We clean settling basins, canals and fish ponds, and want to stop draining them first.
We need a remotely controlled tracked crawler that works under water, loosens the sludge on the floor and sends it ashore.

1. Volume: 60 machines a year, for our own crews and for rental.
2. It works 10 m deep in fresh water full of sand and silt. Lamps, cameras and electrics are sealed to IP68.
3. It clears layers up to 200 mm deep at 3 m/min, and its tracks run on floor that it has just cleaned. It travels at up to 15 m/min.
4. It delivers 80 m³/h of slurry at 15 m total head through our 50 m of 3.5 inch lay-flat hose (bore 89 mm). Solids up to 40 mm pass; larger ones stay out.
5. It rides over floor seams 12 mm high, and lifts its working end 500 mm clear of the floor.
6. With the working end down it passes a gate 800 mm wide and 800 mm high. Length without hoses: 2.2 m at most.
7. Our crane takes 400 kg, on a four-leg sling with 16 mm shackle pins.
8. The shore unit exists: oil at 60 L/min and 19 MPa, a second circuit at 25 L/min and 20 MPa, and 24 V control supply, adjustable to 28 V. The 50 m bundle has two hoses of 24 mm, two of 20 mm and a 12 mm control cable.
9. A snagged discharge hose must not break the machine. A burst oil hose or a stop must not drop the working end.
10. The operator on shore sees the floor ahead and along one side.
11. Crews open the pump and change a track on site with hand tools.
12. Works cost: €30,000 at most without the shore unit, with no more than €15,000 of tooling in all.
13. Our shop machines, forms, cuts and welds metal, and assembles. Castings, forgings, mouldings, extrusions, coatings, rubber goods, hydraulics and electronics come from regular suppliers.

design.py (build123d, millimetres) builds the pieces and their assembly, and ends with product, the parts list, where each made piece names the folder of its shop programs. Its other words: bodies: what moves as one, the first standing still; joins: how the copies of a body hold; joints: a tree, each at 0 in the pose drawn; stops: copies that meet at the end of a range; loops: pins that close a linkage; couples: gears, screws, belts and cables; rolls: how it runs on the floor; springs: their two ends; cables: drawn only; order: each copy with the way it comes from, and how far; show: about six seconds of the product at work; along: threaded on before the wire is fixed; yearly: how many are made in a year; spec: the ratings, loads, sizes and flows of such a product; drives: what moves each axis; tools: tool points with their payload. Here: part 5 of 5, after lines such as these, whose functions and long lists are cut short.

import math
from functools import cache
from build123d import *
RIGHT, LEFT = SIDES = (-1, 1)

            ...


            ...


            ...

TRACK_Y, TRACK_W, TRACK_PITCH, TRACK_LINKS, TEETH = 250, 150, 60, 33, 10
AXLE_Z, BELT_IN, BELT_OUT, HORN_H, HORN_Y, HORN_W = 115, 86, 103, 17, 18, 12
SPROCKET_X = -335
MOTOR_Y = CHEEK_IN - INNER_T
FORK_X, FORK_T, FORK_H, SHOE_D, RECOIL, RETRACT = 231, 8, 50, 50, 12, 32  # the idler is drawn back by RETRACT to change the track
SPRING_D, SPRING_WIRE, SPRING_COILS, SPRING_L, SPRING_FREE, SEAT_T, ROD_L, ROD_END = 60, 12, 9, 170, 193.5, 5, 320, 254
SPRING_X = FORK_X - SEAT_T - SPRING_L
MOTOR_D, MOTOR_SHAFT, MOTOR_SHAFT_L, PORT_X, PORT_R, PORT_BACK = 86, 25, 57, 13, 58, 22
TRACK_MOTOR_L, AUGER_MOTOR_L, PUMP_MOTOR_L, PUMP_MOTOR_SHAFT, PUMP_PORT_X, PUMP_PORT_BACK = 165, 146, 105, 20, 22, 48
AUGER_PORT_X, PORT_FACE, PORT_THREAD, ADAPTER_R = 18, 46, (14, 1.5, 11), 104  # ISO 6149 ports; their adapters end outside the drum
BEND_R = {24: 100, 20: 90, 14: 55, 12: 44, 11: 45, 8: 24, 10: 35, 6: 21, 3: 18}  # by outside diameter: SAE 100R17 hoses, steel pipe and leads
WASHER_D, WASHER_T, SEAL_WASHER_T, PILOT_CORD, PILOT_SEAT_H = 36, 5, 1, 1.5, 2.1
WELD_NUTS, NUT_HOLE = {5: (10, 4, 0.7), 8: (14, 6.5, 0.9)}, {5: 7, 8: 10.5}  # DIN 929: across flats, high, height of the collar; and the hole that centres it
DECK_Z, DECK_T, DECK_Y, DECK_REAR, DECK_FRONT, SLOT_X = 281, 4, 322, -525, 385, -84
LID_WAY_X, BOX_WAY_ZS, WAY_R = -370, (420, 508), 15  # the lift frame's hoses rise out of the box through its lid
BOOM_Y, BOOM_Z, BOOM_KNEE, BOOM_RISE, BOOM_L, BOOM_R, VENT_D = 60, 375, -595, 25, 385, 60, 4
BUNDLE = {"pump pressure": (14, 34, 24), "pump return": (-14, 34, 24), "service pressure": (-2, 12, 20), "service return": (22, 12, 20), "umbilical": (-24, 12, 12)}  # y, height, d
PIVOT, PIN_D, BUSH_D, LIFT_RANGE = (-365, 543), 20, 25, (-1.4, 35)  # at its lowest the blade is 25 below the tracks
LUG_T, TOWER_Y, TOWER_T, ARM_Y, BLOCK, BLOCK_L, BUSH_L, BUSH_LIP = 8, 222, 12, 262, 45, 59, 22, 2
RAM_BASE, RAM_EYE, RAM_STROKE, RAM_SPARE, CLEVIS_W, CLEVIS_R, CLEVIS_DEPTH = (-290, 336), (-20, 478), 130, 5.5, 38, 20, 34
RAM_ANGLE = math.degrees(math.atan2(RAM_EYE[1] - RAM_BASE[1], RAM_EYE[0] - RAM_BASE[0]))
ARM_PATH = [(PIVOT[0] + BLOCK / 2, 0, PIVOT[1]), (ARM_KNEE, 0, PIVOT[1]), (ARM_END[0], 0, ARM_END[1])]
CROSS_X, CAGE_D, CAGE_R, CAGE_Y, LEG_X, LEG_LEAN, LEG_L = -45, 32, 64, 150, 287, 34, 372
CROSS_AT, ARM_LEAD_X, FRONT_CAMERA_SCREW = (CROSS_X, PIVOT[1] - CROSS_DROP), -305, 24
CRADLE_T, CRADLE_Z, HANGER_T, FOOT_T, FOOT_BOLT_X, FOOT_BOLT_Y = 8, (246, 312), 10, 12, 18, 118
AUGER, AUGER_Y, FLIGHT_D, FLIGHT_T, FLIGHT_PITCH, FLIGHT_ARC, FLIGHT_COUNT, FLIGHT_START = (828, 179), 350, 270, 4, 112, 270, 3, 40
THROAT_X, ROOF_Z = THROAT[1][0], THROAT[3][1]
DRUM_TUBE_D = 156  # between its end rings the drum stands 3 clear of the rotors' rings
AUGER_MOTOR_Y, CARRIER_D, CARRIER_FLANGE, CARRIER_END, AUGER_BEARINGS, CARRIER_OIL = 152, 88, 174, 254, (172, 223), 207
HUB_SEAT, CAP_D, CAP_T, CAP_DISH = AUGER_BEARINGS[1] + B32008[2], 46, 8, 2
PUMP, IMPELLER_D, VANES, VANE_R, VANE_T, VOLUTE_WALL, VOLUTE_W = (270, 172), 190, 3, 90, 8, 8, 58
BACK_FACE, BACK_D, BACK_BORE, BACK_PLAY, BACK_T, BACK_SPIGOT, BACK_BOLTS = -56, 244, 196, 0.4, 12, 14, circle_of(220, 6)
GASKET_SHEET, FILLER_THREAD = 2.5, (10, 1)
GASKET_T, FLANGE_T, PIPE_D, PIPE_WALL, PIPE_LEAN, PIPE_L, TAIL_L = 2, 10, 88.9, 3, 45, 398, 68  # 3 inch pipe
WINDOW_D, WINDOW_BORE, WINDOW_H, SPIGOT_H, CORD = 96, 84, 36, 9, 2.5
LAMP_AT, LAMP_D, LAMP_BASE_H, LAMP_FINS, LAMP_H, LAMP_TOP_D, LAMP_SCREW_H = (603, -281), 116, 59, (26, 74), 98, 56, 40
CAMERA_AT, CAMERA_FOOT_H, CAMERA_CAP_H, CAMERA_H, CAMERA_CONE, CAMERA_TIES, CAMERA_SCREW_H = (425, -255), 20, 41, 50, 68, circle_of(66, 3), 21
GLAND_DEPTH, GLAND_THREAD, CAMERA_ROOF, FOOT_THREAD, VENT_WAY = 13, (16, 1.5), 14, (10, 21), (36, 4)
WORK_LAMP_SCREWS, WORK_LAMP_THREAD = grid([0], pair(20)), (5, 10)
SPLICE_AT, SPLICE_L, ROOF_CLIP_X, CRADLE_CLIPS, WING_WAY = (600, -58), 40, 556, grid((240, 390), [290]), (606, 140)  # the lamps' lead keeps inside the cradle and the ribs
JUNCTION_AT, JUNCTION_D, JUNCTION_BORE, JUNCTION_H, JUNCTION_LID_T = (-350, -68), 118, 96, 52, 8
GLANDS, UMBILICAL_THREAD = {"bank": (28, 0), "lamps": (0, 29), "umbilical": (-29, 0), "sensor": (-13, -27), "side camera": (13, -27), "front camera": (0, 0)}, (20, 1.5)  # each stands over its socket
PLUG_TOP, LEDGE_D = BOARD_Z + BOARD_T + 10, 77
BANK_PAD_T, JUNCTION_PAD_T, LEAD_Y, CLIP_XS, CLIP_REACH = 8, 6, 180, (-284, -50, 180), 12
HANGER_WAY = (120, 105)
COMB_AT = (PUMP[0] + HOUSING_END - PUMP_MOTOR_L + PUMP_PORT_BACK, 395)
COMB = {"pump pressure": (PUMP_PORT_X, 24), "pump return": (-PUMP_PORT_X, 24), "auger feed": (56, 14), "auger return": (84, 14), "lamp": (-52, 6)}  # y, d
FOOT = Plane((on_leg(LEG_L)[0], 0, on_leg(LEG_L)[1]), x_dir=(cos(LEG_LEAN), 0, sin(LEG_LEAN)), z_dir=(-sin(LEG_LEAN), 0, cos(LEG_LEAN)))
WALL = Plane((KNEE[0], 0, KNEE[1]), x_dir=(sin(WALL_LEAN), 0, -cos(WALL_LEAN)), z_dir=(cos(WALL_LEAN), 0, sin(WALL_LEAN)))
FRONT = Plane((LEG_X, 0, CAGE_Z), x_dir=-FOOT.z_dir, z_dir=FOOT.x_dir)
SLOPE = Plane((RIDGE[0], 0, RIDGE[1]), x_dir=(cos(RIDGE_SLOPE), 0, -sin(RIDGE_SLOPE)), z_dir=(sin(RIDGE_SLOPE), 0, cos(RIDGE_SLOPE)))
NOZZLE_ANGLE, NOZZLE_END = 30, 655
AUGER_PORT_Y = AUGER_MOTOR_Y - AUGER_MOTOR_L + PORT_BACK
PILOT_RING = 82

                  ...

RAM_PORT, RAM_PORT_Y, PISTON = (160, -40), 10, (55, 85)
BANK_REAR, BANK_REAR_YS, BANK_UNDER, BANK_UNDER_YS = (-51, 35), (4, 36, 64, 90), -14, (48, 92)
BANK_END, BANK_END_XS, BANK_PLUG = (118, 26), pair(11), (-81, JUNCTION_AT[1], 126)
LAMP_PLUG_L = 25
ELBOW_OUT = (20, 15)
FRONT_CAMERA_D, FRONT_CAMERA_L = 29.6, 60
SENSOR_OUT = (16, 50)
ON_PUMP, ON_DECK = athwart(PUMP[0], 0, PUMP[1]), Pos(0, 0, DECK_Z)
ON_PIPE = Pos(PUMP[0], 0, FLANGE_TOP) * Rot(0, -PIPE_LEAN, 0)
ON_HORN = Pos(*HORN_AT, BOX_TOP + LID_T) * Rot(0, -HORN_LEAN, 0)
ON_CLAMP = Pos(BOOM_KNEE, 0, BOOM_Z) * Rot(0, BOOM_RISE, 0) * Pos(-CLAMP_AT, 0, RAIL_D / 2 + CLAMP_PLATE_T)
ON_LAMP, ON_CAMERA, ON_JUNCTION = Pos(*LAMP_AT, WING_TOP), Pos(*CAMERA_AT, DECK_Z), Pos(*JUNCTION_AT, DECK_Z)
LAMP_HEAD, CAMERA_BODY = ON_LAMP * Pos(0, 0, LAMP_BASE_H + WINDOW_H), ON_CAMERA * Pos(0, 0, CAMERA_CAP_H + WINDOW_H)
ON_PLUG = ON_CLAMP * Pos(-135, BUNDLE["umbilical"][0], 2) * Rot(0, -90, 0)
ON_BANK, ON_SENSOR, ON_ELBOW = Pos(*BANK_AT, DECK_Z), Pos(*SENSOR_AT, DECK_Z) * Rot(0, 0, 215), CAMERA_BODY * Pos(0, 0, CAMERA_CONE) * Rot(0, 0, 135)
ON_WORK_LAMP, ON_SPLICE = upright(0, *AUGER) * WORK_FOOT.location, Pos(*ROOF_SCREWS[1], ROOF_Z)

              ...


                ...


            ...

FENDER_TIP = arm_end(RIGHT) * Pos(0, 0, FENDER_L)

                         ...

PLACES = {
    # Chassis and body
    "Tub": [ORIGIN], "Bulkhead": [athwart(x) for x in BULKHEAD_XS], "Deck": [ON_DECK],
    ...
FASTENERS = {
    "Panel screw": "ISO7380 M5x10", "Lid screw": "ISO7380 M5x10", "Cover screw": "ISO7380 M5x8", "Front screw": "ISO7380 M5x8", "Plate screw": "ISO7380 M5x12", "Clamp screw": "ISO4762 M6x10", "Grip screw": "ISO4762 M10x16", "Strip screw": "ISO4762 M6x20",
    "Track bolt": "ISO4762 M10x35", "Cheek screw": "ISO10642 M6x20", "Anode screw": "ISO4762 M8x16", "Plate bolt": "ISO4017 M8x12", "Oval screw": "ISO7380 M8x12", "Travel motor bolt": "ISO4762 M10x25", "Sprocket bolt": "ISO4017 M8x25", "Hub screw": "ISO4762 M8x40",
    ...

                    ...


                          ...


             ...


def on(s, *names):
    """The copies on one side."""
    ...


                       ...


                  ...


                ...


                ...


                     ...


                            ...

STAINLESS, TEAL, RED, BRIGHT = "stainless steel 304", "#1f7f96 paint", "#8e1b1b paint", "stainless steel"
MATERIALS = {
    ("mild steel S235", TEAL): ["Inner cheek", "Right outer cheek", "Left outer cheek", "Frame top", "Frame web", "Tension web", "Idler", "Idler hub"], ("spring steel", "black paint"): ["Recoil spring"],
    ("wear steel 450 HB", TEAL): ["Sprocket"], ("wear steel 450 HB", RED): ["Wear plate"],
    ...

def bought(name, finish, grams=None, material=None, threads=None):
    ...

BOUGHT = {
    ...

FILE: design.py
    "Auger key": bought("parallel key DIN 6885 A 8 x 7 x 36, stainless", BRIGHT, 15), "Impeller key": bought("parallel key DIN 6885 A 6 x 6 x 28, stainless", BRIGHT, 8),
    **{f"{name} O-ring": {"bought": f"ORING {ring_bore(d):g}x{CORD}"} for name, d in (("Volute", BACK_BORE), ("Housing", 76), ("Window", WINDOW_BORE), ("Junction", JUNCTION_BORE), ("Cap", CAP_D))},
    "Pilot O-ring": {"bought": f"ORING {PILOT_RING}x{PILOT_CORD}"}, "Filler plug": bought("stainless taper plug DIN 906 M10 x 1", BRIGHT, 3, threads=[male(*FILLER_THREAD, 8)]),
    "Camera seal washer": bought("bonded sealing washer 4.5 x 7 x 1, stainless and NBR", BRIGHT, 0.2), "Rotor seal washer": bought("bonded sealing washer 8.7 x 14 x 1, stainless and NBR", BRIGHT, 0.6),
    "Suction hose": bought("wire-reinforced suction hose 102 x 116", "black rubber", 340, "rubber NR"), "Hose clamp": bought("stainless bolt hose clamp 113-121", BRIGHT, 150),
    "Valve bank": bought("submersible hydraulic valve bank, 4 x 4/3 proportional solenoid valves 24 V 30 W, 21 MPa, with compensators, reliefs, reducing and relieving valves for 5, 2 and 2.8 MPa, "
                         "a pilot-switched float section, anodised manifold, stainless solenoids", "aluminium", 11900),
    "LED module": bought("LED light module 24 V 20 W with driver, side-emitting lens and rear shade", "white plastic", 45), "Camera module": bought("camera module 1080p 12 V 1.5 W with wide lens", "black plastic", 35),
    "Work lamp": bought("underwater LED flood light 24 V 15 W, 1500 lm, 90 degrees, IP68, with its driver and foot", "black paint", 330,
                        threads=[female(WORK_LAMP_THREAD[0], [x, y, 0], [x, y, -WORK_LAMP_THREAD[1]]) for x, y in WORK_LAMP_SCREWS]),
    "Lamp splice": bought("moulded underwater Y splice, 2 poles, with a fixing eye", "black plastic", 15),
    "Depth sensor": bought("depth transmitter 0-2 bar 4-20 mA 24 V IP68, stainless", BRIGHT, 650, threads=[female(FOOT_THREAD[0], [0, 0, 0], [0, 0, FOOT_THREAD[1]])]),
    "Gland": {"bought": "GLAND M16", "finish": "black plastic"}, "Camera connector": bought("right-angle underwater bulkhead connector M16, 4 poles", "black rubber", 30, threads=[male(16, 1.5, 12)]),
    "Lamp connector": bought("straight underwater bulkhead connector M16, 2 poles, with its plug", "black rubber", 30, threads=[male(*GLAND_THREAD, 10)]),
    **{f"{name} grommet": bought(f"slit rubber grommet {d} x {d + 6} x 4", "black rubber", material="rubber NBR") for name, d in (("Pump hose", 24), ("Auger hose", 14), ("Lead", 6))},
    "Wing grommet": bought("slit rubber grommet 14 x 20 x 5", "black rubber", material="rubber NBR"),
    **{f"{name} grommet": bought("rubber grommet strip for 2 mm sheet, cut to length", "black rubber", material="rubber NBR") for name in ("Side", "Rear", "Front")},
    "Lead clip": bought("nylon P-clip for 6 mm cable", "black plastic", 1), "Strip sleeve": bought("stainless spacer sleeve 6.2 x 8 x 14", BRIGHT, 2),
    "Skid sleeve": bought("stainless spacer sleeve 6.2 x 8 x 8", BRIGHT, 1), "Skid washer": {"bought": "ISO7089 M8", "finish": "brass"},
    "Pivot shim": bought("stainless shim washers 20 x 36, a pack of about 2", BRIGHT, 11),
    **{f"{name} nut": bought(f"stainless weld nut DIN 929 M{d}", BRIGHT, material=STAINLESS, threads=[female(d, [0, 0, -WELD_NUTS[d][2]], [0, 0, WELD_NUTS[d][1]])])
       for name, d in (("Lid", 5), ("Panel", 5), ("Scraper", 8), ("Prop", 8))},
    "Vent plug": bought("pressure relief vent plug M8, stainless", BRIGHT, 35, threads=[male(8, 1.25, 10)]),
    "Umbilical plug": bought("underwater plug with locking sleeve, 22 poles, 5 A, moulded on its 12 mm cable of 16 cores, two screened pairs and an aramid braid of 8 kN, which is potted in it", BRIGHT, 160),
    "Cable grip": bought("stainless lace-up cable grip for 10 to 15 mm, offset eye with thimble, 8 kN", BRIGHT, 70),
    "Umbilical gland": bought("stainless cable gland M20 x 1.5 for 8 to 13 mm, IP68", BRIGHT, 45, threads=[male(*UMBILICAL_THREAD, 8)]),
    **{name: {"bought": size, "finish": "brass" if name in ("Plate bolt", "Oval screw", "Skid bolt") else BRIGHT} for name, size in FASTENERS.items()},
}
MADE = {name: {"folder": name.lower().replace(" ", "_"), "material": STAINLESS, "finish": BRIGHT} for name in PLACES if name not in BOUGHT}
for (material, finish), names in MATERIALS.items():
    for name in names:
        MADE[name].update(material=material, finish=finish)

ARM = ["Lift arm", "Pivot block", "Pivot bush", "Cross tube", "Ram lug", "Cage tube", "Cage bar", "Fender", "Arm cap", "Front strip", "Front cover", "Front screw", "Cover strip", "Cage cover", "Cover screw",
       "Cradle", "Pump hanger", "Hanger gusset", "Foot plate", "Hose comb", "Pump hose grommet", "Auger hose grommet", "Lead grommet", "Wing grommet", "Arm grommet", "Front camera", "Front camera screw", "Blade", "Lip bar",
       "Nozzle roof", "Nozzle side", "V-ring", "Port adapter", "Scraper nut", "Pilot O-ring", "Lamp connector", "Head bolt", "Head pad", "Throat", "Head rib", "Hood", "Right wing back", "Left wing back", "Wing wall",
       "Head cheek", "Skid shoe", "Skid bracket", "Skid sleeve", "Skid screw", "Skid washer", "Skid bolt", "Scraper", "Scraper bolt", "Ridge bar", "Ridge plate", "Ridge screw", "Screen", "Screen bolt",
       "Suction stub", "Drum arm", "Drum", "Drum ring", "Carrier", "Carrier screw", "Auger motor", "Auger motor bolt", "Auger bearing outer", "Auger seal", "Volute", "Wear plate", "Wear screw", "Back plate",
       "Volute O-ring", "Hanger bolt", "Hanger screw", "Volute bolt", "Spool gasket", "Spool flange", "Spool tube", "Spool bolt", "Head dowel", "Bearing housing", "Housing O-ring", "Housing screw", "Filler plug",
       "Bearing sleeve", "Outer spacer", "Front bearing outer", "Rear bearing outer", "Seal seat", "Pump motor", "Pump motor bolt", "Suction hose", "Hose clamp", "Discharge gasket", "Discharge flange", "Flange bolt",
       "Discharge pipe", "Hose tail", "Lamp base", "Lamp head", "Lamp guard", "Lamp tie screw", "Lamp screw", "Vent plug", "LED module", "Work lamp", "Work lamp screw", "Lamp splice"]
UP, DOWN, AHEAD, BEHIND, ACROSS = [0, 0, 1], [0, 0, -1], [1, 0, 0], [-1, 0, 0], [0, 1, 0]
bodies = {"chassis": ["Tub-1"],
          "lift frame": all_of(*ARM) + [one(s, *c) for s in SIDES for c in (("Lifting eye", 0), ("Ram bush", 1), ("Anode", 2), ("Anode screw", 2))] + ["Window-1"] + [c for n in ("Window O-ring", "Module screw", "Guard screw") for c in pick(n, 1, 2)]
          + all_of("Lead clip")[6:] + all_of("Clip screw")[6:],
          "impeller": all_of("Impeller", "Impeller key", "Impeller shim", "Impeller washer", "Impeller screw", "Pump shaft", "Front bearing inner", "Rear bearing inner", "Seal head", "Pump motor shaft"),
          "plug": ["Umbilical plug-1"]}
joints = [{"name": "head lift", "type": "hinge", "on": "chassis", "moves": "lift frame", "at": [PIVOT[0], 0, PIVOT[1]], "axis": [0, -1, 0], "range": list(LIFT_RANGE)},
          {"name": "pump", "type": "hinge", "on": "lift frame", "moves": "impeller", "at": xyz(ON_PUMP), "axis": AHEAD},
          {"name": "plug", "type": "ball", "on": "chassis", "moves": "plug", "at": xyz(ON_PLUG), "axis": way(ON_PLUG), "range": [-15, 15], "slack": True}]  # it hangs on its cable
drives = [{"joint": "head lift", "by": ["Cylinder barrel-1", "Cylinder rod-1"], "rated": 2250, "peak": 2700, "speed": 8, "brake": True},
          {"joint": "pump", "by": ["Pump motor-1", "Pump motor shaft-1"], "rated": 65, "peak": 65, "speed": 12000}]
joins, loops, couples, stops, springs = [], [], [], [], []


def join(kind, first, *others):
    joins.extend([first, other, kind] for other in others)


def put(names, come, travel): return {"put": [names] if isinstance(names, str) else list(names), "from": [round(v, 4) for v in come], "travel": travel}
def by(names, *moves): return {"put": [names] if isinstance(names, str) else list(names), "path": [[round(v, 2) for v in move] for move in moves]}
def first(name): return {"put": [name]}
def each(names, come, travel): return [put(name, come, travel) for name in names]
def group(name, steps, come, travel): return [{"group": name, "steps": steps}, put("@" + name, come, travel)]
def back(v): return [-c for c in v]


def along_own(names, travel):
    """Screws and caps, which come along their own axes."""
    ways = {}
    for name in names:
        kind, _, k = name.rpartition("-")
        ways.setdefault(tuple(way(PLACES[kind][int(k) - 1])), []).append(name)
    return [put(batch, come, travel) for come, batch in ways.items()]


def wheel_steps(s, k, hub):
    """A roller or the idler: the axle goes in, then a bearing and a seal at each end."""
    steps = [put(on(s, "Roller axle", "Idler axle")[k], ACROSS, 120)]
    for end, come in ((2 * k, [0, s, 0]), (2 * k + 1, [0, -s, 0])):
        inner, outer, seal = [one(s, name, end) for name in ("Wheel bearing inner", "Wheel bearing outer", "Wheel seal")]
        join("press", hub, outer, seal)
        join("press", on(s, "Roller axle", "Idler axle")[k], inner)
        steps += [put([inner, outer], come, 30), put(seal, come, 16)]
    return steps


def anode_steps(s, k, *then): return [by(one(s, name, k), [0, s * travel, 0], *then) for name, travel in (("Anode", 18), ("Anode screw", 25))]


def track_steps(s):
    side, out, inn, unit = hand(s), [0, s, 0], [0, -s, 0], lambda name, k=0: one(s, name, k)
    (head, preload, jam, adjuster, lock), (front, rear) = on(s, "Tension nut"), on(s, "Spring seat")
    bodies[f"{side} sprocket"] = on(s, "Sprocket hub", "Sprocket", "Sprocket bolt", "Hub screw", "Travel motor shaft") + [unit("End washer")]
    bodies[f"{side} fork"] = on(s, "Fork", "Idler axle", "Idler shoe", "Shoe screw") + [front] + on(s, "Wheel bearing inner")[8:]
    # The fork recoils along the rod. The two nuts at the web move rod, spring and fork as one: 8 forward to tension the track, 32 back to change it
    joints.extend([{"name": f"{side} track", "type": "hinge", "on": "chassis", "moves": f"{side} sprocket", "at": [SPROCKET_X, s * TRACK_Y, AXLE_Z], "axis": ACROSS},
                   {"name": f"{side} recoil", "type": "slide", "on": "chassis", "moves": f"{side} fork", "at": xyz(idler(s)), "axis": AHEAD, "range": [-RECOIL, 0]}])
    stops.extend([{"joint": f"{side} recoil", "at": 0, "between": [unit("Fork"), head]}, {"joint": f"{side} recoil", "at": -RECOIL, "between": [front, rear]}])
    springs.append({"copy": unit("Recoil spring"), "from": ["chassis", [SPRING_X, s * TRACK_Y, AXLE_Z]], "to": [f"{side} fork", [SPRING_X + SPRING_L, s * TRACK_Y, AXLE_Z]]})
    drives.append({"joint": f"{side} track", "by": on(s, "Travel motor", "Travel motor shaft"), "rated": 300, "peak": 400, "speed": 150})  # 15 m/min; it has no brake, and closed ports hold it
    for k, (name, at, tread) in enumerate([*zip([f"roller {n}" for n in (1, 2, 3, 4)], rollers(s), on(s, "Roller")), ("idler", idler(s), unit("Idler"))]):
        bodies[f"{side} {name}"] = [tread] + on(s, "Idler hub") * (name == "idler") + [unit(n, 2 * k + e) for n in ("Wheel bearing outer", "Wheel seal") for e in (0, 1)]
        joints.append({"name": f"{side} {name}", "type": "hinge", "on": f"{side} fork" if k == 4 else "chassis", "moves": f"{side} {name}", "at": xyz(at), "axis": ACROSS})
        couples.append({"follows": f"{side} {name}", "drive": f"{side} track", "between": [tread, unit("Sprocket")], "belt": unit("Track")})
    join("weld", unit("Inner cheek"), *on(s, "Frame top", "Frame web", "Tension web"))
    join("weld", unit("Frame top"), *on(s, "Frame web", "Tension web"))
    join("weld", unit("Tension rod"), head)
    join("weld", unit("Idler hub"), unit("Idler"))
    for pad, peg in zip(on(s, "Track pad")[::2], on(s, "Track dowel")):
        join("press", pad, peg)
    pack = [first(unit("Fork")), *group(f"{side} rod", [first(unit("Tension rod")), put(head, AHEAD, 20)], AHEAD, 310), put(front, BEHIND, 300), put(unit("Recoil spring"), BEHIND, 295), put(rear, BEHIND, 205),
            put(preload, BEHIND, 130), put(jam, BEHIND, 115), put(adjuster, BEHIND, 60),
            *group(f"{side} idler", [first(unit("Idler hub")), put(unit("Idler"), out, 65), *wheel_steps(s, 4, unit("Idler hub"))], AHEAD, 120), *along_own(on(s, "Idler shoe"), 20), *along_own(on(s, "Shoe screw"), 30)]
    steps = [first(unit("Inner cheek")), put(on(s, "Frame web", "Tension web"), out, 20), put(unit("Frame top"), UP, 40), put(unit("Slide strip"), UP, 30), put(on(s, "Strip sleeve"), UP, 40), put(on(s, "Strip screw"), UP, 40),
             *anode_steps(s, 0), *group(f"{side} sprocket", [first(unit("Sprocket hub")), put(unit("Sprocket"), out, 25), put(on(s, "Sprocket bolt"), out, 30)], out, 80),
             put(on(s, "Travel motor", "Travel motor shaft"), inn, 65), put(on(s, "Travel motor bolt"), inn, 30), put(unit("End washer"), out, 20), put(unit("Hub screw"), out, 50)]
    for k, roller in enumerate(on(s, "Roller")):
        steps += [{"group": f"{side} roller {k + 1}", "steps": [first(roller), *wheel_steps(s, k, roller)]}, by(f"@{side} roller {k + 1}", [0, 10 * s, 0], [0, 0, -90])]
    steps += [*group(f"{side} tensioner", pack, AHEAD, 480), put(lock, BEHIND, 32),
              {"put": [unit("Track")], "in_place": "wound"},  # the endless band goes on from the open side; the retracted idler gives 64 of slack, where its horns need 53
              put(own(s, "outer cheek"), out, 20), put(on(s, "Cheek screw", "Axle screw"), out, 25)]
    return [put(on(s, "Track dowel"), out, 20), *group(f"{side} track unit", steps, out, 200), put(on(s, "Track bolt"), out, 170),
            put(own(s, "side plate"), out, 20), put(on(s, "Plate bolt", "Plate screw"), out, 20), put(unit("Oval cover"), out, 20), put(on(s, "Oval screw"), out, 20)]


def chassis_steps():
    join("weld", "Tub-1", "Deck-1", *all_of("Bulkhead", "Track pad", "Tub post", "Tower beam"))
    join("weld", "Deck-1", "Lower rail-1", *all_of("Bank pad", "Junction pad", "Ear pad", "Prop nut", "Tower beam", "Tower", "Box side", "Box back", "Box front"))
    for rail, caps in (("Lower rail-1", (1, 2)), ("Upper rail-1", (3, 4))):
        join("weld", rail, "Right pod frame-1", "Left pod frame-1", "Stern plate-1", *pick("Tube cap", *caps))
    for end in all_of("Box back", "Box front"):
        join("weld", end, *all_of("Box side"))
    for s in SIDES:
        join("weld", one(s, "Box side"), *on(s, "Lid nut"))
        join("weld", own(s, "pod frame"), *on(s, "Panel nut"))
    join("weld", "Upper rail-1", *all_of("Pivot lug"))
    join("weld", "Lower rail-1", *pick("Lifting eye", 2, 4))
    join("weld", "Hose boom-1", "Stern plate-1", "Clamp plate-1", "Grip anchor-1")
    return [first("Tub-1"), put(all_of("Bulkhead"), UP, 240), *[put(on(s, "Track pad"), [0, s, 0], 20) for s in SIDES], *[put(on(s, "Tub post"), [0, -s, 0], 20) for s in SIDES], put(all_of("Tower beam"), UP, 40),
            *group("deck", [first("Deck-1"), put(all_of("Bank pad", "Junction pad", "Ear pad", "Prop nut"), DOWN, 20)], UP, 30), put(all_of("Box back", "Box front"), UP, 20),
            *[step for s in SIDES for step in group(f"{hand(s)} box side", [first(one(s, "Box side")), put(on(s, "Lid nut"), DOWN, 10)], [0, s, 0], 40)],
            put(all_of("Tower"), UP, 20), put("Lower rail-1", UP, 300), put(["Stern plate-1", *pick("Lifting eye", 2, 4)], UP, 20),
            *[step for s in SIDES for step in group(f"{hand(s)} pod", [first(own(s, "pod frame")), *along_own(on(s, "Panel nut"), 10)], UP, 20)],
            put("Upper rail-1", UP, 130), *along_own(pick("Tube cap", 1, 2, 3, 4), 12), put(all_of("Pivot lug"), UP, 20), put("Hose boom-1", BEHIND, 20), put(all_of("Clamp plate", "Grip anchor"), way(ON_CLAMP), 20),
            *along_own([one(s, "Ram bush") for s in SIDES], 16), *[step for s in SIDES for step in anode_steps(s, 1)]]


def housing_steps():
    camera = [first("Camera cap-1"), put("Window O-ring-3", UP, 12), put("Camera module-1", UP, 20), put(pick("Module screw", 3, 4), UP, 30), put("Window-2", UP, 45),
              *group("camera top", [first("Camera body-1"), put("Window O-ring-4", DOWN, 12), put("Camera connector-1", UP, 15)], UP, 20), put(all_of("Camera seal washer"), DOWN, 25), put(all_of("Camera tie screw"), DOWN, 60),
              put("Camera guard-1", UP, 120), *along_own(pick("Guard screw", 3, 4), 15)]
    pod = [first("Junction pod-1"), put("Junction board-1", UP, 45), put(all_of("Board screw"), UP, 50),
           *group("junction lid", [first("Junction lid-1"), put("Junction O-ring-1", DOWN, 12), put("Umbilical gland-1", UP, 15), put(all_of("Gland"), UP, 15)], UP, 20)]
    return [*[put(one(s, "Side grommet"), [0, s, 0], 8) for s in SIDES], put("Rear grommet-1", BEHIND, 8), put("Front grommet-1", UP, 80),  # each strip is pushed onto its edge from within the way
            *group("camera", camera, UP, 30), put("Camera bolt-1", DOWN, 35), put("Depth sensor-1", UP, 30), put("Sensor screw-1", DOWN, 35),
            put("Valve bank-1", UP, 290), put(all_of("Bank screw"), UP, 30), *group("junction pod", pod, UP, 270), put(all_of("Junction screw"), UP, 280),
            put(all_of("Lead clip")[:6], UP, 300), put(all_of("Clip screw")[:6], UP, 300),
            *[step for s in SIDES for step in group(f"{hand(s)} prop", [first(one(s, "Prop")), *along_own(on(s, "Latch screw"), 45)], UP, 60)], put(all_of("Prop screw"), UP, 60)]


def pump_steps():
    join("press", "Pump shaft-1", "Front bearing inner-1", "Rear bearing inner-1", "Seal head-1")  # the seal's head grips by its rubber bellows and each seat by its rubber cup, both undrawn
    join("press", "Bearing housing-1", "Seal seat-1")
    join("press", "Back plate-1", "Seal seat-2")
    shaft = [first("Pump shaft-1"), put(all_of("Rear bearing inner", "Rear bearing outer"), BEHIND, 35), put("Outer spacer-1", AHEAD, 205), put(all_of("Front bearing inner", "Front bearing outer"), AHEAD, 145)]
    return [first("Bearing housing-1"), put("Housing O-ring-1", AHEAD, 12), put("Seal seat-1", AHEAD, 60), *group("pump shaft", shaft, BEHIND, 240), put("Bearing sleeve-1", BEHIND, 50), put("Seal head-1", AHEAD, 105),
            *group("back plate", [first("Back plate-1"), put("Seal seat-2", BEHIND, 20), put("Volute O-ring-1", AHEAD, 15)], AHEAD, 70), put(all_of("Housing screw"), AHEAD, 45), put("Filler plug-5", UP, 20),
            put("Impeller shim-1", AHEAD, 40), by("Impeller key-1", [0, 5, 0], [40, 0, 0]), put("Impeller-1", AHEAD, 40), put("Impeller washer-1", AHEAD, 40), put("Impeller screw-1", AHEAD, 50),
            *group("volute", [first("Volute-1"), put("Wear plate-1", BEHIND, 95), put(all_of("Wear screw"), BEHIND, 105)], AHEAD, 90), put(all_of("Volute bolt"), BEHIND, 30),
            put("Pilot O-ring-3", BEHIND, 10), put(all_of("Pump motor", "Pump motor shaft"), BEHIND, 45), put(all_of("Pump motor bolt"), BEHIND, 35)]


def auger_steps(s):
    side, out, inn, unit = hand(s), [0, s, 0], [0, -s, 0], lambda name, k=0: one(s, name, k)
    turns, rings = all_of(f"{side.title()} flight"), lambda k: [unit("Auger bearing inner", k), unit("Auger bearing outer", k)]
    bodies[f"{side} rotor"] = turns + on(s, "Rotor cap", "Cap O-ring", "Rotor seal washer", "Auger motor shaft", "Auger shaft", "Auger key", "Bearing spacer", "Auger bearing inner", "Rotor hub", "Rotor web", "Rotor core", "Rotor bung", "Rotor ring", "Rotor cone", "Rotor screw")
    joints.append({"name": f"{side} auger", "type": "hinge", "on": "lift frame", "moves": f"{side} rotor", "at": [AUGER[0], s * CARRIER_END, AUGER[1]], "axis": ACROSS})
    drives.append({"joint": f"{side} auger", "by": on(s, "Auger motor", "Auger motor shaft"), "rated": 100, "peak": 200, "speed": 600})  # the two motors share 16 MPa in series
    join("press", unit("Auger shaft"), *on(s, "Auger bearing inner"))
    join("press", unit("Carrier"), *on(s, "Auger bearing outer", "Auger seal"))
    join("weld", unit("Rotor hub"), *on(s, "Rotor web", "Rotor cone"))
    join("weld", unit("Rotor core"), *on(s, "Rotor web", "Rotor ring", "Rotor cone"), *turns)
    join("press", "Drum-1", unit("V-ring"))
    for a, b in zip(turns, turns[1:]):
        join("weld", a, b)
    drive = [first(unit("Carrier")), *group(f"{side} auger shaft", [first(unit("Auger shaft")), put(rings(0), out, 120), put(unit("Bearing spacer"), out, 100)], inn, 140), put(rings(1), out, 70),
             put(unit("Auger seal"), out, 50), put(unit("Auger key"), AHEAD, 12), put(unit("Pilot O-ring"), inn, 10), put(on(s, "Auger motor", "Auger motor shaft"), inn, 65), put(on(s, "Auger motor bolt"), inn, 35),
             *along_own([unit("Filler plug")], 20)]
    screw = [first(unit("Rotor hub")), put(unit("Rotor web"), out, 45), put(unit("Rotor core"), inn, 130), put(unit("Rotor ring"), inn, 10), put(unit("Rotor cone"), out, 70), *each(turns[::-1], out, 290)]
    return [put(unit("V-ring"), out, 100), *group(f"{side} auger drive", drive, out, 170), put(on(s, "Carrier screw"), out, 30), *along_own(on(s, "Port adapter"), 50), *group(f"{side} rotor", screw, out, 290),
            *group(f"{side} rotor cap", [first(unit("Rotor cap")), put(unit("Cap O-ring"), inn, 10)], out, 70), put(unit("Rotor seal washer"), out, 65), put(unit("Rotor screw"), out, 90),
            *along_own([unit("Filler plug", 1)], 55), *along_own([unit("Rotor bung")], 10)]  # the sealed bath is filled through the core's way


def head_steps():
    join("weld", "Throat-1", "Hood-1", "Suction stub-1", *all_of("Head rib", "Drum arm", "Head pad", "Lip bar", "Nozzle roof", "Nozzle side"))
    join("weld", "Nozzle roof-1", *all_of("Nozzle side", "Head rib"))
    join("weld", "Lip bar-1", *all_of("Head rib"))
    join("weld", "Hood-1", *all_of("Head rib", "Drum arm", "Right wing back", "Left wing back"))
    join("weld", "Drum-1", *all_of("Drum arm", "Drum ring"))
    join("weld", "Ridge bar-1", *all_of("Head rib"))
    steps = [first("Throat-1"), put("Suction stub-1", BEHIND, 20), by(all_of("Head pad"), [15, 0, -22], [300, 0, -60]), put(all_of("Nozzle side"), AHEAD, 220), put("Nozzle roof-1", AHEAD, 260),
             put("Lip bar-1", way(WALL.location), 20), *[put(on(s, "Head rib"), [0, s, 0], 20) for s in SIDES], put("Hood-1", [0.8, 0, -0.6], 120), put("Ridge bar-1", way(SLOPE.location), 40),
             put(all_of("Drum arm"), [0.2, 0, -1], 60),
             *group("drum", [first("Drum-1"), *along_own(all_of("Drum ring"), 15)], [0.7, 0, -0.7], 150), *[step for s in SIDES for step in anode_steps(s, 2, [60, 0, -140], [0, 0, -150])]]
    skids = []
    for s in SIDES:
        for wall in (own(s, "wing back"), one(s, "Wing wall")):
            join("weld", wall, *on(s, "Head rib", "Head cheek"))
        join("weld", one(s, "Head rib"), one(s, "Head pad"))
        join("weld", one(s, "Wing wall"), *on(s, "Scraper nut"))
        skids += [*group(f"{hand(s)} skid", [first(one(s, "Skid bracket")), put(one(s, "Skid shoe"), DOWN, 10), put(on(s, "Skid sleeve"), DOWN, 25), put(on(s, "Skid screw"), DOWN, 30)], DOWN, 70),
                  put(on(s, "Skid washer"), [0, s, 0], 10), put(on(s, "Skid bolt"), [0, s, 0], 30)]
        steps += [put(own(s, "wing back"), [0, s, 0], 200), *group(f"{hand(s)} wall", [first(one(s, "Wing wall")), *along_own(on(s, "Scraper nut"), 10)], [0, s, 0], 200), put(on(s, "Head cheek"), [0, s, 0], 200)]
    lamp = [first("Lamp head-1"), put("Window O-ring-2", DOWN, 12), put("LED module-1", DOWN, 20), put(pick("Module screw", 1, 2), DOWN, 20), put("Window-1", DOWN, 45),
            *group("lamp base", [first("Lamp base-1"), put("Window O-ring-1", UP, 12), put("Lamp connector-1", DOWN, 15)], DOWN, 20), put(all_of("Lamp tie screw"), DOWN, 65), put("Vent plug-1", AHEAD, 15),
            put("Lamp guard-1", UP, 90), *along_own(pick("Guard screw", 1, 2), 15)]
    return steps + [*group("lamp", lamp, UP, 40), put(all_of("Lamp screw"), DOWN, 25), *along_own(["Wing grommet-1"], 12), *skids, put("Blade-1", way(WALL.location), 12),
                    put(all_of("Scraper", "Screen"), way(WALL.location), 12), *along_own(all_of("Scraper bolt", "Screen bolt"), 30),
                    *auger_steps(RIGHT), *auger_steps(LEFT),
                    put(["Lead clip-9", "Lamp splice-1"], UP, 15), put(pick("Clip screw", 9, 10), UP, 15), by("Work lamp-1", [1, 0, -6], [130, 0, -20]), *along_own(all_of("Work lamp screw"), 15),
                    put("Ridge plate-1", way(SLOPE.location), 20), *along_own(all_of("Ridge screw"), 15), put("Suction hose-1", BEHIND, 40), put("Hose clamp-2", BEHIND, 100), put("Hose clamp-1", BEHIND, 35)]


def lift_steps():
    leg, pipe = way(FOOT.location), way(ON_PIPE)
    for s in SIDES:
        join("weld", one(s, "Lift arm"), "Cross tube-1", one(s, "Pivot block"), "Fender-1" if s == RIGHT else "Arm cap-1")
    join("weld", "Cross tube-1", "Cage tube-1", *all_of("Ram lug", "Cradle"))
    join("weld", "Cage tube-1", "Cage bar-1", "Foot plate-1", *pick("Lifting eye", 1, 3), *all_of("Cover strip", "Front strip", "Cradle"))
    for cradle, gusset in zip(all_of("Cradle"), all_of("Hanger gusset")):
        join("weld", cradle, "Pump hanger-1", gusset, "Foot plate-1", "Hose comb-1")
    join("weld", "Pump hanger-1", *all_of("Hanger gusset"))
    join("weld", "Discharge pipe-1", "Discharge flange-1", "Hose tail-1")
    join("weld", "Spool flange-1", "Spool tube-1")
    join("clamp", "Suction hose-1", "Spool tube-1", "Suction stub-1", *all_of("Hose clamp"))
    join("press", "Foot plate-1", *all_of("Head dowel"))
    steps = [first("Cross tube-1"), *[put(on(s, "Cradle"), [0, s, 0], 120) for s in SIDES], *[put(on(s, "Lift arm"), [0, s, 0], 30) for s in SIDES], *along_own(["Fender-1"], 20),
             put(all_of("Pivot block"), BEHIND, 20), put(all_of("Ram lug"), DOWN, 30),
             *group("cage", [first("Cage tube-1"), put("Cage bar-1", back(leg), 250), put(all_of("Cover strip"), UP, 30), put(all_of("Front strip"), way(FRONT.location), 30)], [0.4, 0, 1], 60), put(pick("Lifting eye", 1, 3), [0.3, 0, 1], 40),
             *along_own(all_of("Arm cap"), 12), *group("hanger", [first("Pump hanger-1"), put(all_of("Hanger gusset"), BEHIND, 20)], DOWN, 90),
             put("Hose comb-1", BEHIND, 70), put("Foot plate-1", back(leg), 20), *along_own(all_of("Pivot bush"), 30),
             put(all_of("Pump hose grommet", "Auger hose grommet", "Lead grommet"), UP, 12), put("Arm grommet-1", DOWN, 14), *along_own(["Front camera-1"], 65), *along_own(["Front camera screw-1"], 10),
             *along_own(pick("Lead clip", 7, 8), 15), *along_own(pick("Clip screw", 7, 8), 15)]
    for s in SIDES:
        side, unit, out = hand(s), lambda name, k=0: one(s, name, k), [0, s, 0]
        bodies[f"{side} barrel"] = [unit("Cylinder barrel"), unit("Ram pin"), unit("End washer", 2), unit("Pin bolt", 1)]
        bodies[f"{side} rod"] = [unit("Cylinder rod"), unit("Ram pin", 1), unit("End washer", 3), unit("Pin bolt", 2)]
        joints.extend([{"name": f"{side} cylinder foot", "type": "hinge", "on": "chassis", "moves": f"{side} barrel", "at": xyz(ram(s)), "axis": [0, -1, 0], "range": [-2, 28]},
                       {"name": f"{side} cylinder", "type": "slide", "on": f"{side} barrel", "moves": f"{side} rod", "at": xyz(ram(s)), "axis": [cos(RAM_ANGLE), 0, sin(RAM_ANGLE)], "range": [-RAM_SPARE, RAM_STROKE - RAM_SPARE]}])
        loops.append({"between": [f"{side} rod", "lift frame"], "at": [RAM_EYE[0], s * TOWER_Y, RAM_EYE[1]], "axis": ACROSS})
        join("press", unit("Pivot block"), *on(s, "Pivot bush"))
        join("press", unit("Tower"), unit("Ram bush"))
        join("press", unit("Ram lug"), unit("Ram bush", 1))
        steps += [put(unit("Ram bush", 1), out, 16), put(on(s, "Cylinder barrel", "Cylinder rod"), [-cos(RAM_ANGLE), 0, -sin(RAM_ANGLE)], 70), put(unit("Ram pin", 1), out, 45),
                  put(unit("End washer", 3), back(out), 10), put(unit("Pin bolt", 2), back(out), 20)]
    steps += [*group("pump", pump_steps(), DOWN, 300), put(all_of("Hanger screw", "Hanger bolt"), BEHIND, 40),
              put("Spool gasket-1", AHEAD, 10), *group("spool", [first("Spool flange-1"), put("Spool tube-1", AHEAD, 10)], AHEAD, 20), put(all_of("Spool bolt"), AHEAD, 25),
              put("Discharge gasket-1", UP, 20),
              *group("discharge", [first("Discharge flange-1"), put("Discharge pipe-1", UP, 20), put("Hose tail-1", pipe, 15)], UP, 260), put(all_of("Flange bolt"), UP, 35),
              put("Cage cover-1", pipe, 260), put(all_of("Cover screw"), UP, 15)]
    steps = group("lift frame", steps, UP, 560)
    for s in SIDES:
        out = [0, s, 0]
        steps += [put(on(s, "Pivot shim"), UP, 50), put([one(s, "Pivot pin")], out, 95), put(one(s, "Ram pin"), out, 42), put(on(s, "End washer")[1:3], back(out), 10), put(on(s, "Pin bolt")[:2], back(out), 20)]
    return steps


def closing_steps():
    join("weld", "Hose horn-1", "Box lid-1", "Tube cap-5")
    return [put("@head", AHEAD, 200), *[by(all_of(name), FOOT.z_dir * 40, [120, 0, 120], [0, 0, 300]) for name in ("Head dowel", "Head bolt")],
            put("Front cover-1", way(FRONT.location), 20), *along_own(all_of("Front screw"), 12),
            *[put(own(s, "side panel"), [0.3, s, 0], 40) for s in SIDES], *along_own(all_of("Panel screw"), 12),
            *group("lid", [first("Box lid-1"), put("Hose horn-1", UP, 20), put("Tube cap-5", way(ON_HORN), 12)], UP, 40), put(all_of("Lid screw"), UP, 12),
            put("Cable grip-1", way(ON_CLAMP), 20), put("Grip screw-1", way(ON_CLAMP), 20), put(all_of("Clamp insert"), way(ON_CLAMP), 20), put("Clamp strap-1", way(ON_CLAMP), 60), put(all_of("Clamp screw"), way(ON_CLAMP), 15), put("Umbilical plug-1", UP, 40)]


order = [*chassis_steps(), *housing_steps(), *track_steps(RIGHT), *track_steps(LEFT), *lift_steps(), {"group": "head", "steps": head_steps()}, *closing_steps()]


def at(place, x=0, y=0, z=0): return tuple((place * Pos(x, y, z)).position)


def line(d, fixed=(), lifted=(), last="lift frame", finish="black rubber"):
    """A hose, pipe or lead along its corners, first those on the chassis; each bend has the radius of its size."""
    names, corners = ["chassis"] * len(fixed) + [last] * len(lifted), [Vector(*p) for p in (*fixed, *lifted)]
    ways = [(b - a).normalized() for a, b in zip(corners, corners[1:])]
    needs = [0, *(tan(a.get_angle(b) / 2) for a, b in zip(ways, ways[1:])), 0]
    room = [((b - a).length - 0.5) / (needs[k] + needs[k + 1] + 1e-9) for k, (a, b) in enumerate(zip(corners, corners[1:]))]
    through = [(names[0], corners[0], ways[0])]
    for k, (a, b) in enumerate(zip(ways, ways[1:]), 1):
        r = min(room[k - 1], room[k], BEND_R[d])
        middle = corners[k] + (b - a).normalized() * r * (math.hypot(1, needs[k]) - 1)
        through += [(names[k], p, v) for p, v in ((corners[k] - a * r * needs[k], a), (middle, (a + b).normalized()), (corners[k] + b * r * needs[k], b))]
    through.append((names[-1], corners[-1], ways[-1]))
    return {"d": d, "finish": finish, "through": [[name, [round(c, 2) for c in p], [round(c, 4) for c in v]] for name, p, v in through]}


def from_shore(name, fan, lift):
    """Where a line comes in, fanned out, and passes the clamp."""
    y, height, _ = BUNDLE[name]
    return [at(ON_CLAMP, -120, y + fan, height + lift), at(ON_CLAMP, -62, y, height), at(ON_CLAMP, 62, y, height)]


def over_comb(name, z):
    y = COMB[name][0]
    return [(COMB_AT[0], y, BOX_WAY_ZS[1] - 8), (COMB_AT[0], y, z)]


def from_pod(name, z): return [at(ON_JUNCTION, *GLANDS[name], PLUG_TOP), at(ON_JUNCTION, *GLANDS[name], z - DECK_Z)]
def from_bank(k, x): return [at(ON_BANK, BANK_REAR[0], BANK_REAR_YS[k], BANK_REAR[1]), (x, BANK_REAR_YS[k], DECK_Z + BANK_REAR[1])]

def hoses():
    high, pump, over, bank = BOX_WAY_ZS[1], PUMP[1] + PORT_R, PIVOT[1] + 27, DECK_Z + BANK_REAR[1]  # the pump's hoses pass just over the pivot, so the lift slackens them
    for name, fan, lift, y in (("pump pressure", 6, 4, 30), ("pump return", -6, 5, -PUMP_PORT_X)):
        yield line(24, [*from_shore(name, fan, lift)[:2], at(ON_CLAMP, 74, *BUNDLE[name][:2]), (-440, y, over), (-345, y, over)], [(-200, COMB[name][0], high - 8), *over_comb(name, pump)])
    for k, name in enumerate(("service pressure", "service return")):  # straight on from the clamp, down to the bank's level
        y, height, d = BUNDLE[name]
        stern = at(ON_CLAMP, 380, y, height)
        yield line(d, [*from_shore(name, -2 + 8 * k, -3)[:2], stern, *from_bank(k, stern[0] + (stern[2] - bank) / tan(BOOM_RISE))[::-1]])
    for s in SIDES:
        for y, x in zip(BANK_UNDER_YS, (PORT_X, -PORT_X)):  # stainless pipe 8 x 1, since bank and travel motors stand still to each other
            start, end = at(ON_BANK, 0, s * y, BANK_UNDER), (SPROCKET_X + x, s * (MOTOR_Y - TRACK_MOTOR_L + PORT_BACK), AXLE_Z + PORT_R)
            yield line(8, [start, (*start[:2], (start[2] + end[2]) / 2), (*end[:2], (start[2] + end[2]) / 2), end], finish=BRIGHT)
        for x, y in zip(BANK_END_XS, (RAM_PORT_Y, -RAM_PORT_Y)):
            start, y = at(ON_BANK, x, s * BANK_END[0], BANK_END[1]), s * (TOWER_Y + y)
            ports = [at(ram(s), RAM_PORT[0] + ahead, y - s * TOWER_Y, RAM_PORT[1]) for ahead in (124, 0)]
            yield line(11, [start, (start[0], y, start[2]), (ports[0][0], y, start[2] - 8)], ports, f"{hand(s)} barrel")
    # These two and the lamps' lead are held in the comb; their loop in the box gives the 30 that the lift draws
    for k, (name, s) in enumerate((("auger feed", RIGHT), ("auger return", LEFT))):
        y, z, up = COMB[name][0], PUMP[1] + HANGER_WAY[1], ROOF_Z + 26
        way_y = HANGER_WAY[0] - 8 + 16 * k
        yield line(14, [*from_bank(2 + k, -388), (-388, y, high - 8)], [*over_comb(name, z), (130, way_y, z), (390, way_y, z), (490, 45 * k + 5, up), (600, s * AUGER_PORT_Y, up),
                                                                      *[at(auger_port(s, AUGER_PORT_X, r)) for r in (192, ADAPTER_R)]])
    series = [at(auger_port(s, -AUGER_PORT_X, r)) for s, r in ((RIGHT, ADAPTER_R), (RIGHT, 146), (LEFT, 146), (LEFT, ADAPTER_R))]
    yield line(8, lifted=series, finish=BRIGHT)  # puts the two motors in series


def leads():
    # The grip takes the umbilical's pull; from there it hangs in a slack loop behind the box
    (y, height, d), gland, top, low, x, far = BUNDLE["umbilical"], from_pod("umbilical", BOX_WAY_ZS[0]), BOX_WAY_ZS[0], DECK_Z + 24, -470, -158
    yield line(d, [*gland, (x, gland[1][1] + 3, top), (x, far, top), (x, far, low), (x, y, low), (x, y, top), at(ON_CLAMP, 280, y, height), at(ON_CLAMP, -62, y, height), at(ON_PLUG, 0, 0, -25)], [at(ON_PLUG)], "plug")
    plug = at(ON_BANK, *BANK_PLUG)
    yield line(10, [*from_pod("bank", plug[2]), plug])
    z, side, roof, (x, y) = PUMP[1] + HANGER_WAY[1], CRADLE_T / 2 + 5 - CAGE_Y, ROOF_Z + 5, SPLICE_AT
    clipped = [(clip + reach, side, high - CLIP_REACH) for (clip, high), reach in zip(CRADLE_CLIPS, (-12, 14))]
    yield line(6, from_pod("lamps", BOX_WAY_ZS[1] - 8), [*over_comb("lamp", z), (130, -HANGER_WAY[0] - 8, z), (205, -HANGER_WAY[0] - 8, z), *clipped, (460, y, roof + 10), (530, y, roof + 10), (ROOF_CLIP_X - 10, y, roof), (x - SPLICE_L / 2, y, roof)])
    way_x, way_z = WING_WAY
    yield line(6, lifted=[(x + SPLICE_L / 2, y - 3.5, roof), (x + 46, y - 3.5, roof + 2), (x + 46, -112, roof + 10), (way_x, -112, way_z), (*LAMP_AT, way_z), at(ON_LAMP, 0, 0, -LAMP_PLUG_L)])
    yield line(6, lifted=[(x + SPLICE_L / 2, y + 3.5, roof), (x + 50, y + 3.5, roof), (705, -44, 310), (760, -44, 310), at(ON_WORK_LAMP, -20, -30, -16), at(ON_WORK_LAMP, -10, -30, -16)])
    yield line(3, lifted=[at(ON_LAMP, 0, 0, 10), at(LAMP_HEAD, 0, 0, -SPIGOT_H - 14)])
    floor, side, gate = DECK_Z + 5, LEAD_Y, DECK_Z + 24
    gland, drop = from_pod("side camera", 400), at(ON_ELBOW, 64, 0, ELBOW_OUT[1])
    yield line(6, [*gland, (gland[0][0], -140, 400), (gland[0][0], -140, gate), (gland[0][0] - 8, -side, gate - 6), (CLIP_XS[0] - 16, -side, floor), (250, -side, floor), (310, 6 - side, 340), (350, 6 - side, 340), (*drop[:2], 350), drop,
                   at(ON_ELBOW, ELBOW_OUT[0], 0, ELBOW_OUT[1])])
    # The front camera's lead runs back inside fender and arm, and hangs in a loop under the arm, which gives the 35 that the lift draws
    inside, entry = [(x, -ARM_Y, z + 8) for x, _, z in ((ARM_LEAD_X, 0, PIVOT[1]), ARM_PATH[1])], from_pod("front camera", 440)
    yield line(6, [*entry, (-318, -146, 440), (-318, -146, gate), (-318, -196, gate), (-318, -196, 385), (-255, -196, 440)],
               [(-255, -ARM_Y, 462), (ARM_LEAD_X, -ARM_Y, 475), *inside, at(FENDER_TIP, 0, 0, -FRONT_CAMERA_L)])
    yield line(3, [at(ON_ELBOW, 0, 0, -12), at(ON_CAMERA, 0, 0, CAMERA_CAP_H + SPIGOT_H + 17)])
    yield line(6, [*from_pod("sensor", 392), (-406, -70, 392), (-406, 110, 392), (-352, 135, gate), (-348, side, gate - 6), (CLIP_XS[0] - 16, side, floor), (250, side, floor), (310, side - 6, DECK_Z + SENSOR_OUT[1]),
                   at(ON_SENSOR, 48, 0, SENSOR_OUT[1]), at(ON_SENSOR, SENSOR_OUT[0], 0, SENSOR_OUT[1])])


# Power unit, PLC, coil drivers, radio and stop buttons stand on shore. A stop drops the unit's contactor, unloads both oil lines and cuts the coil rail, so that every valve centres and its ports close.
# Oil, 60 L/min, set to 19 MPa on shore, since 50 m of DN16 hose out and back drop 2.5: pump pressure and return hoses, straight to the pump motor, switched on shore.
# Oil, 25 L/min, set to 20 MPa, since the DN12 pair drops 2.6 and the valves 1: service pressure and return hoses to the valve bank, whose reliefs keep the motors to 16 MPa;
# from it a pair of pipes to each travel motor, and a pair of hoses to each cylinder and to the auger motors in series.
# The cylinders raise at 5 MPa. "Lower" puts 2 MPa on their rod sides (760 N m down), which opens the holding valves and switches the piston sides to a reducing and relieving valve.
# That keeps them at 2.8 MPa (1530 N m up) whichever way the head moves; both settings lie above the return line's 1.3. Of the lift frame's 1000 N m under water, 230 are left:
# with "lower" on, the head floats on its skids with 230 N (300 when it drives), and the tracks keep nine tenths of the weight.
# Coil rail, 24 V, 1.25 A a coil, four at once: eight fused, current-controlled high-side outputs of the PLC, through the umbilical and the junction board (a diode on each), and the bank's lead; three return cores of its own.
# Service rail, 24 V, two cores out and two back. By a 3 A fuse: the lamp (0.85 A) and the work lamp (0.63 A), through one lead and its splice.
# By a 1 A fuse: the depth sensor (4 to 20 mA, to an input of the PLC) by its lead, and the cameras' converter.
# Camera rail, 12 V, 0.5 A, isolated from both other rails: the side camera (0.13 A) and the front camera with its light (0.25 A), each by its lead.
cables = [*hoses(), *leads()]

product = {
    "name": "Underwater tracked cleaning crawler", "yearly": 60,
    "pieces": {**MADE, **BOUGHT}, "bodies": bodies, "joins": joins, "joints": joints, "stops": stops, "loops": loops, "couples": couples, "springs": springs, "drives": drives,
    "rolls": {"along": AHEAD, "wheels": [[f"{hand(s)} track", one(s, "Sprocket")] for s in SIDES], "driven_by": "right track"},
    "tools": [{"on": "Drum-1", "at": [AUGER[0], 0, AUGER[1] - DRUM_TUBE_D / 2], "payload_kg": 20}],  # sludge in the head and pipe
    "cables": cables, "order": order,
    "show": [{"move": {"head lift": LIFT_RANGE[1]}, "seconds": 1.5}, {"move": {"head lift": 0, "right auger": 360, "left auger": 360, "pump": 720}, "seconds": 1.5},
             {"move": {"right track": 300, "left track": 300, "right auger": 1440, "left auger": 1440, "pump": 3600}, "seconds": 3, "steady": True}],
    "spec": {"grams": 346000, "volts": 24, "ip": 68, "depth_m": 10,
             "loads": [{"joint": "right track", "newton_metres": 400}, {"joint": "right auger", "newton_metres": 200}, {"joint": "pump", "newton_metres": 65}, {"in": "Volute-1", "bar": 2.4}],
             "flows": [{"of": "water", "bar": 2.4, "in": [NOZZLE_END - 15, 0, 56], "out": xyz(ON_PIPE * Pos(0, 0, PIPE_L + TAIL_L - 6)), "bore": 40}]},
}
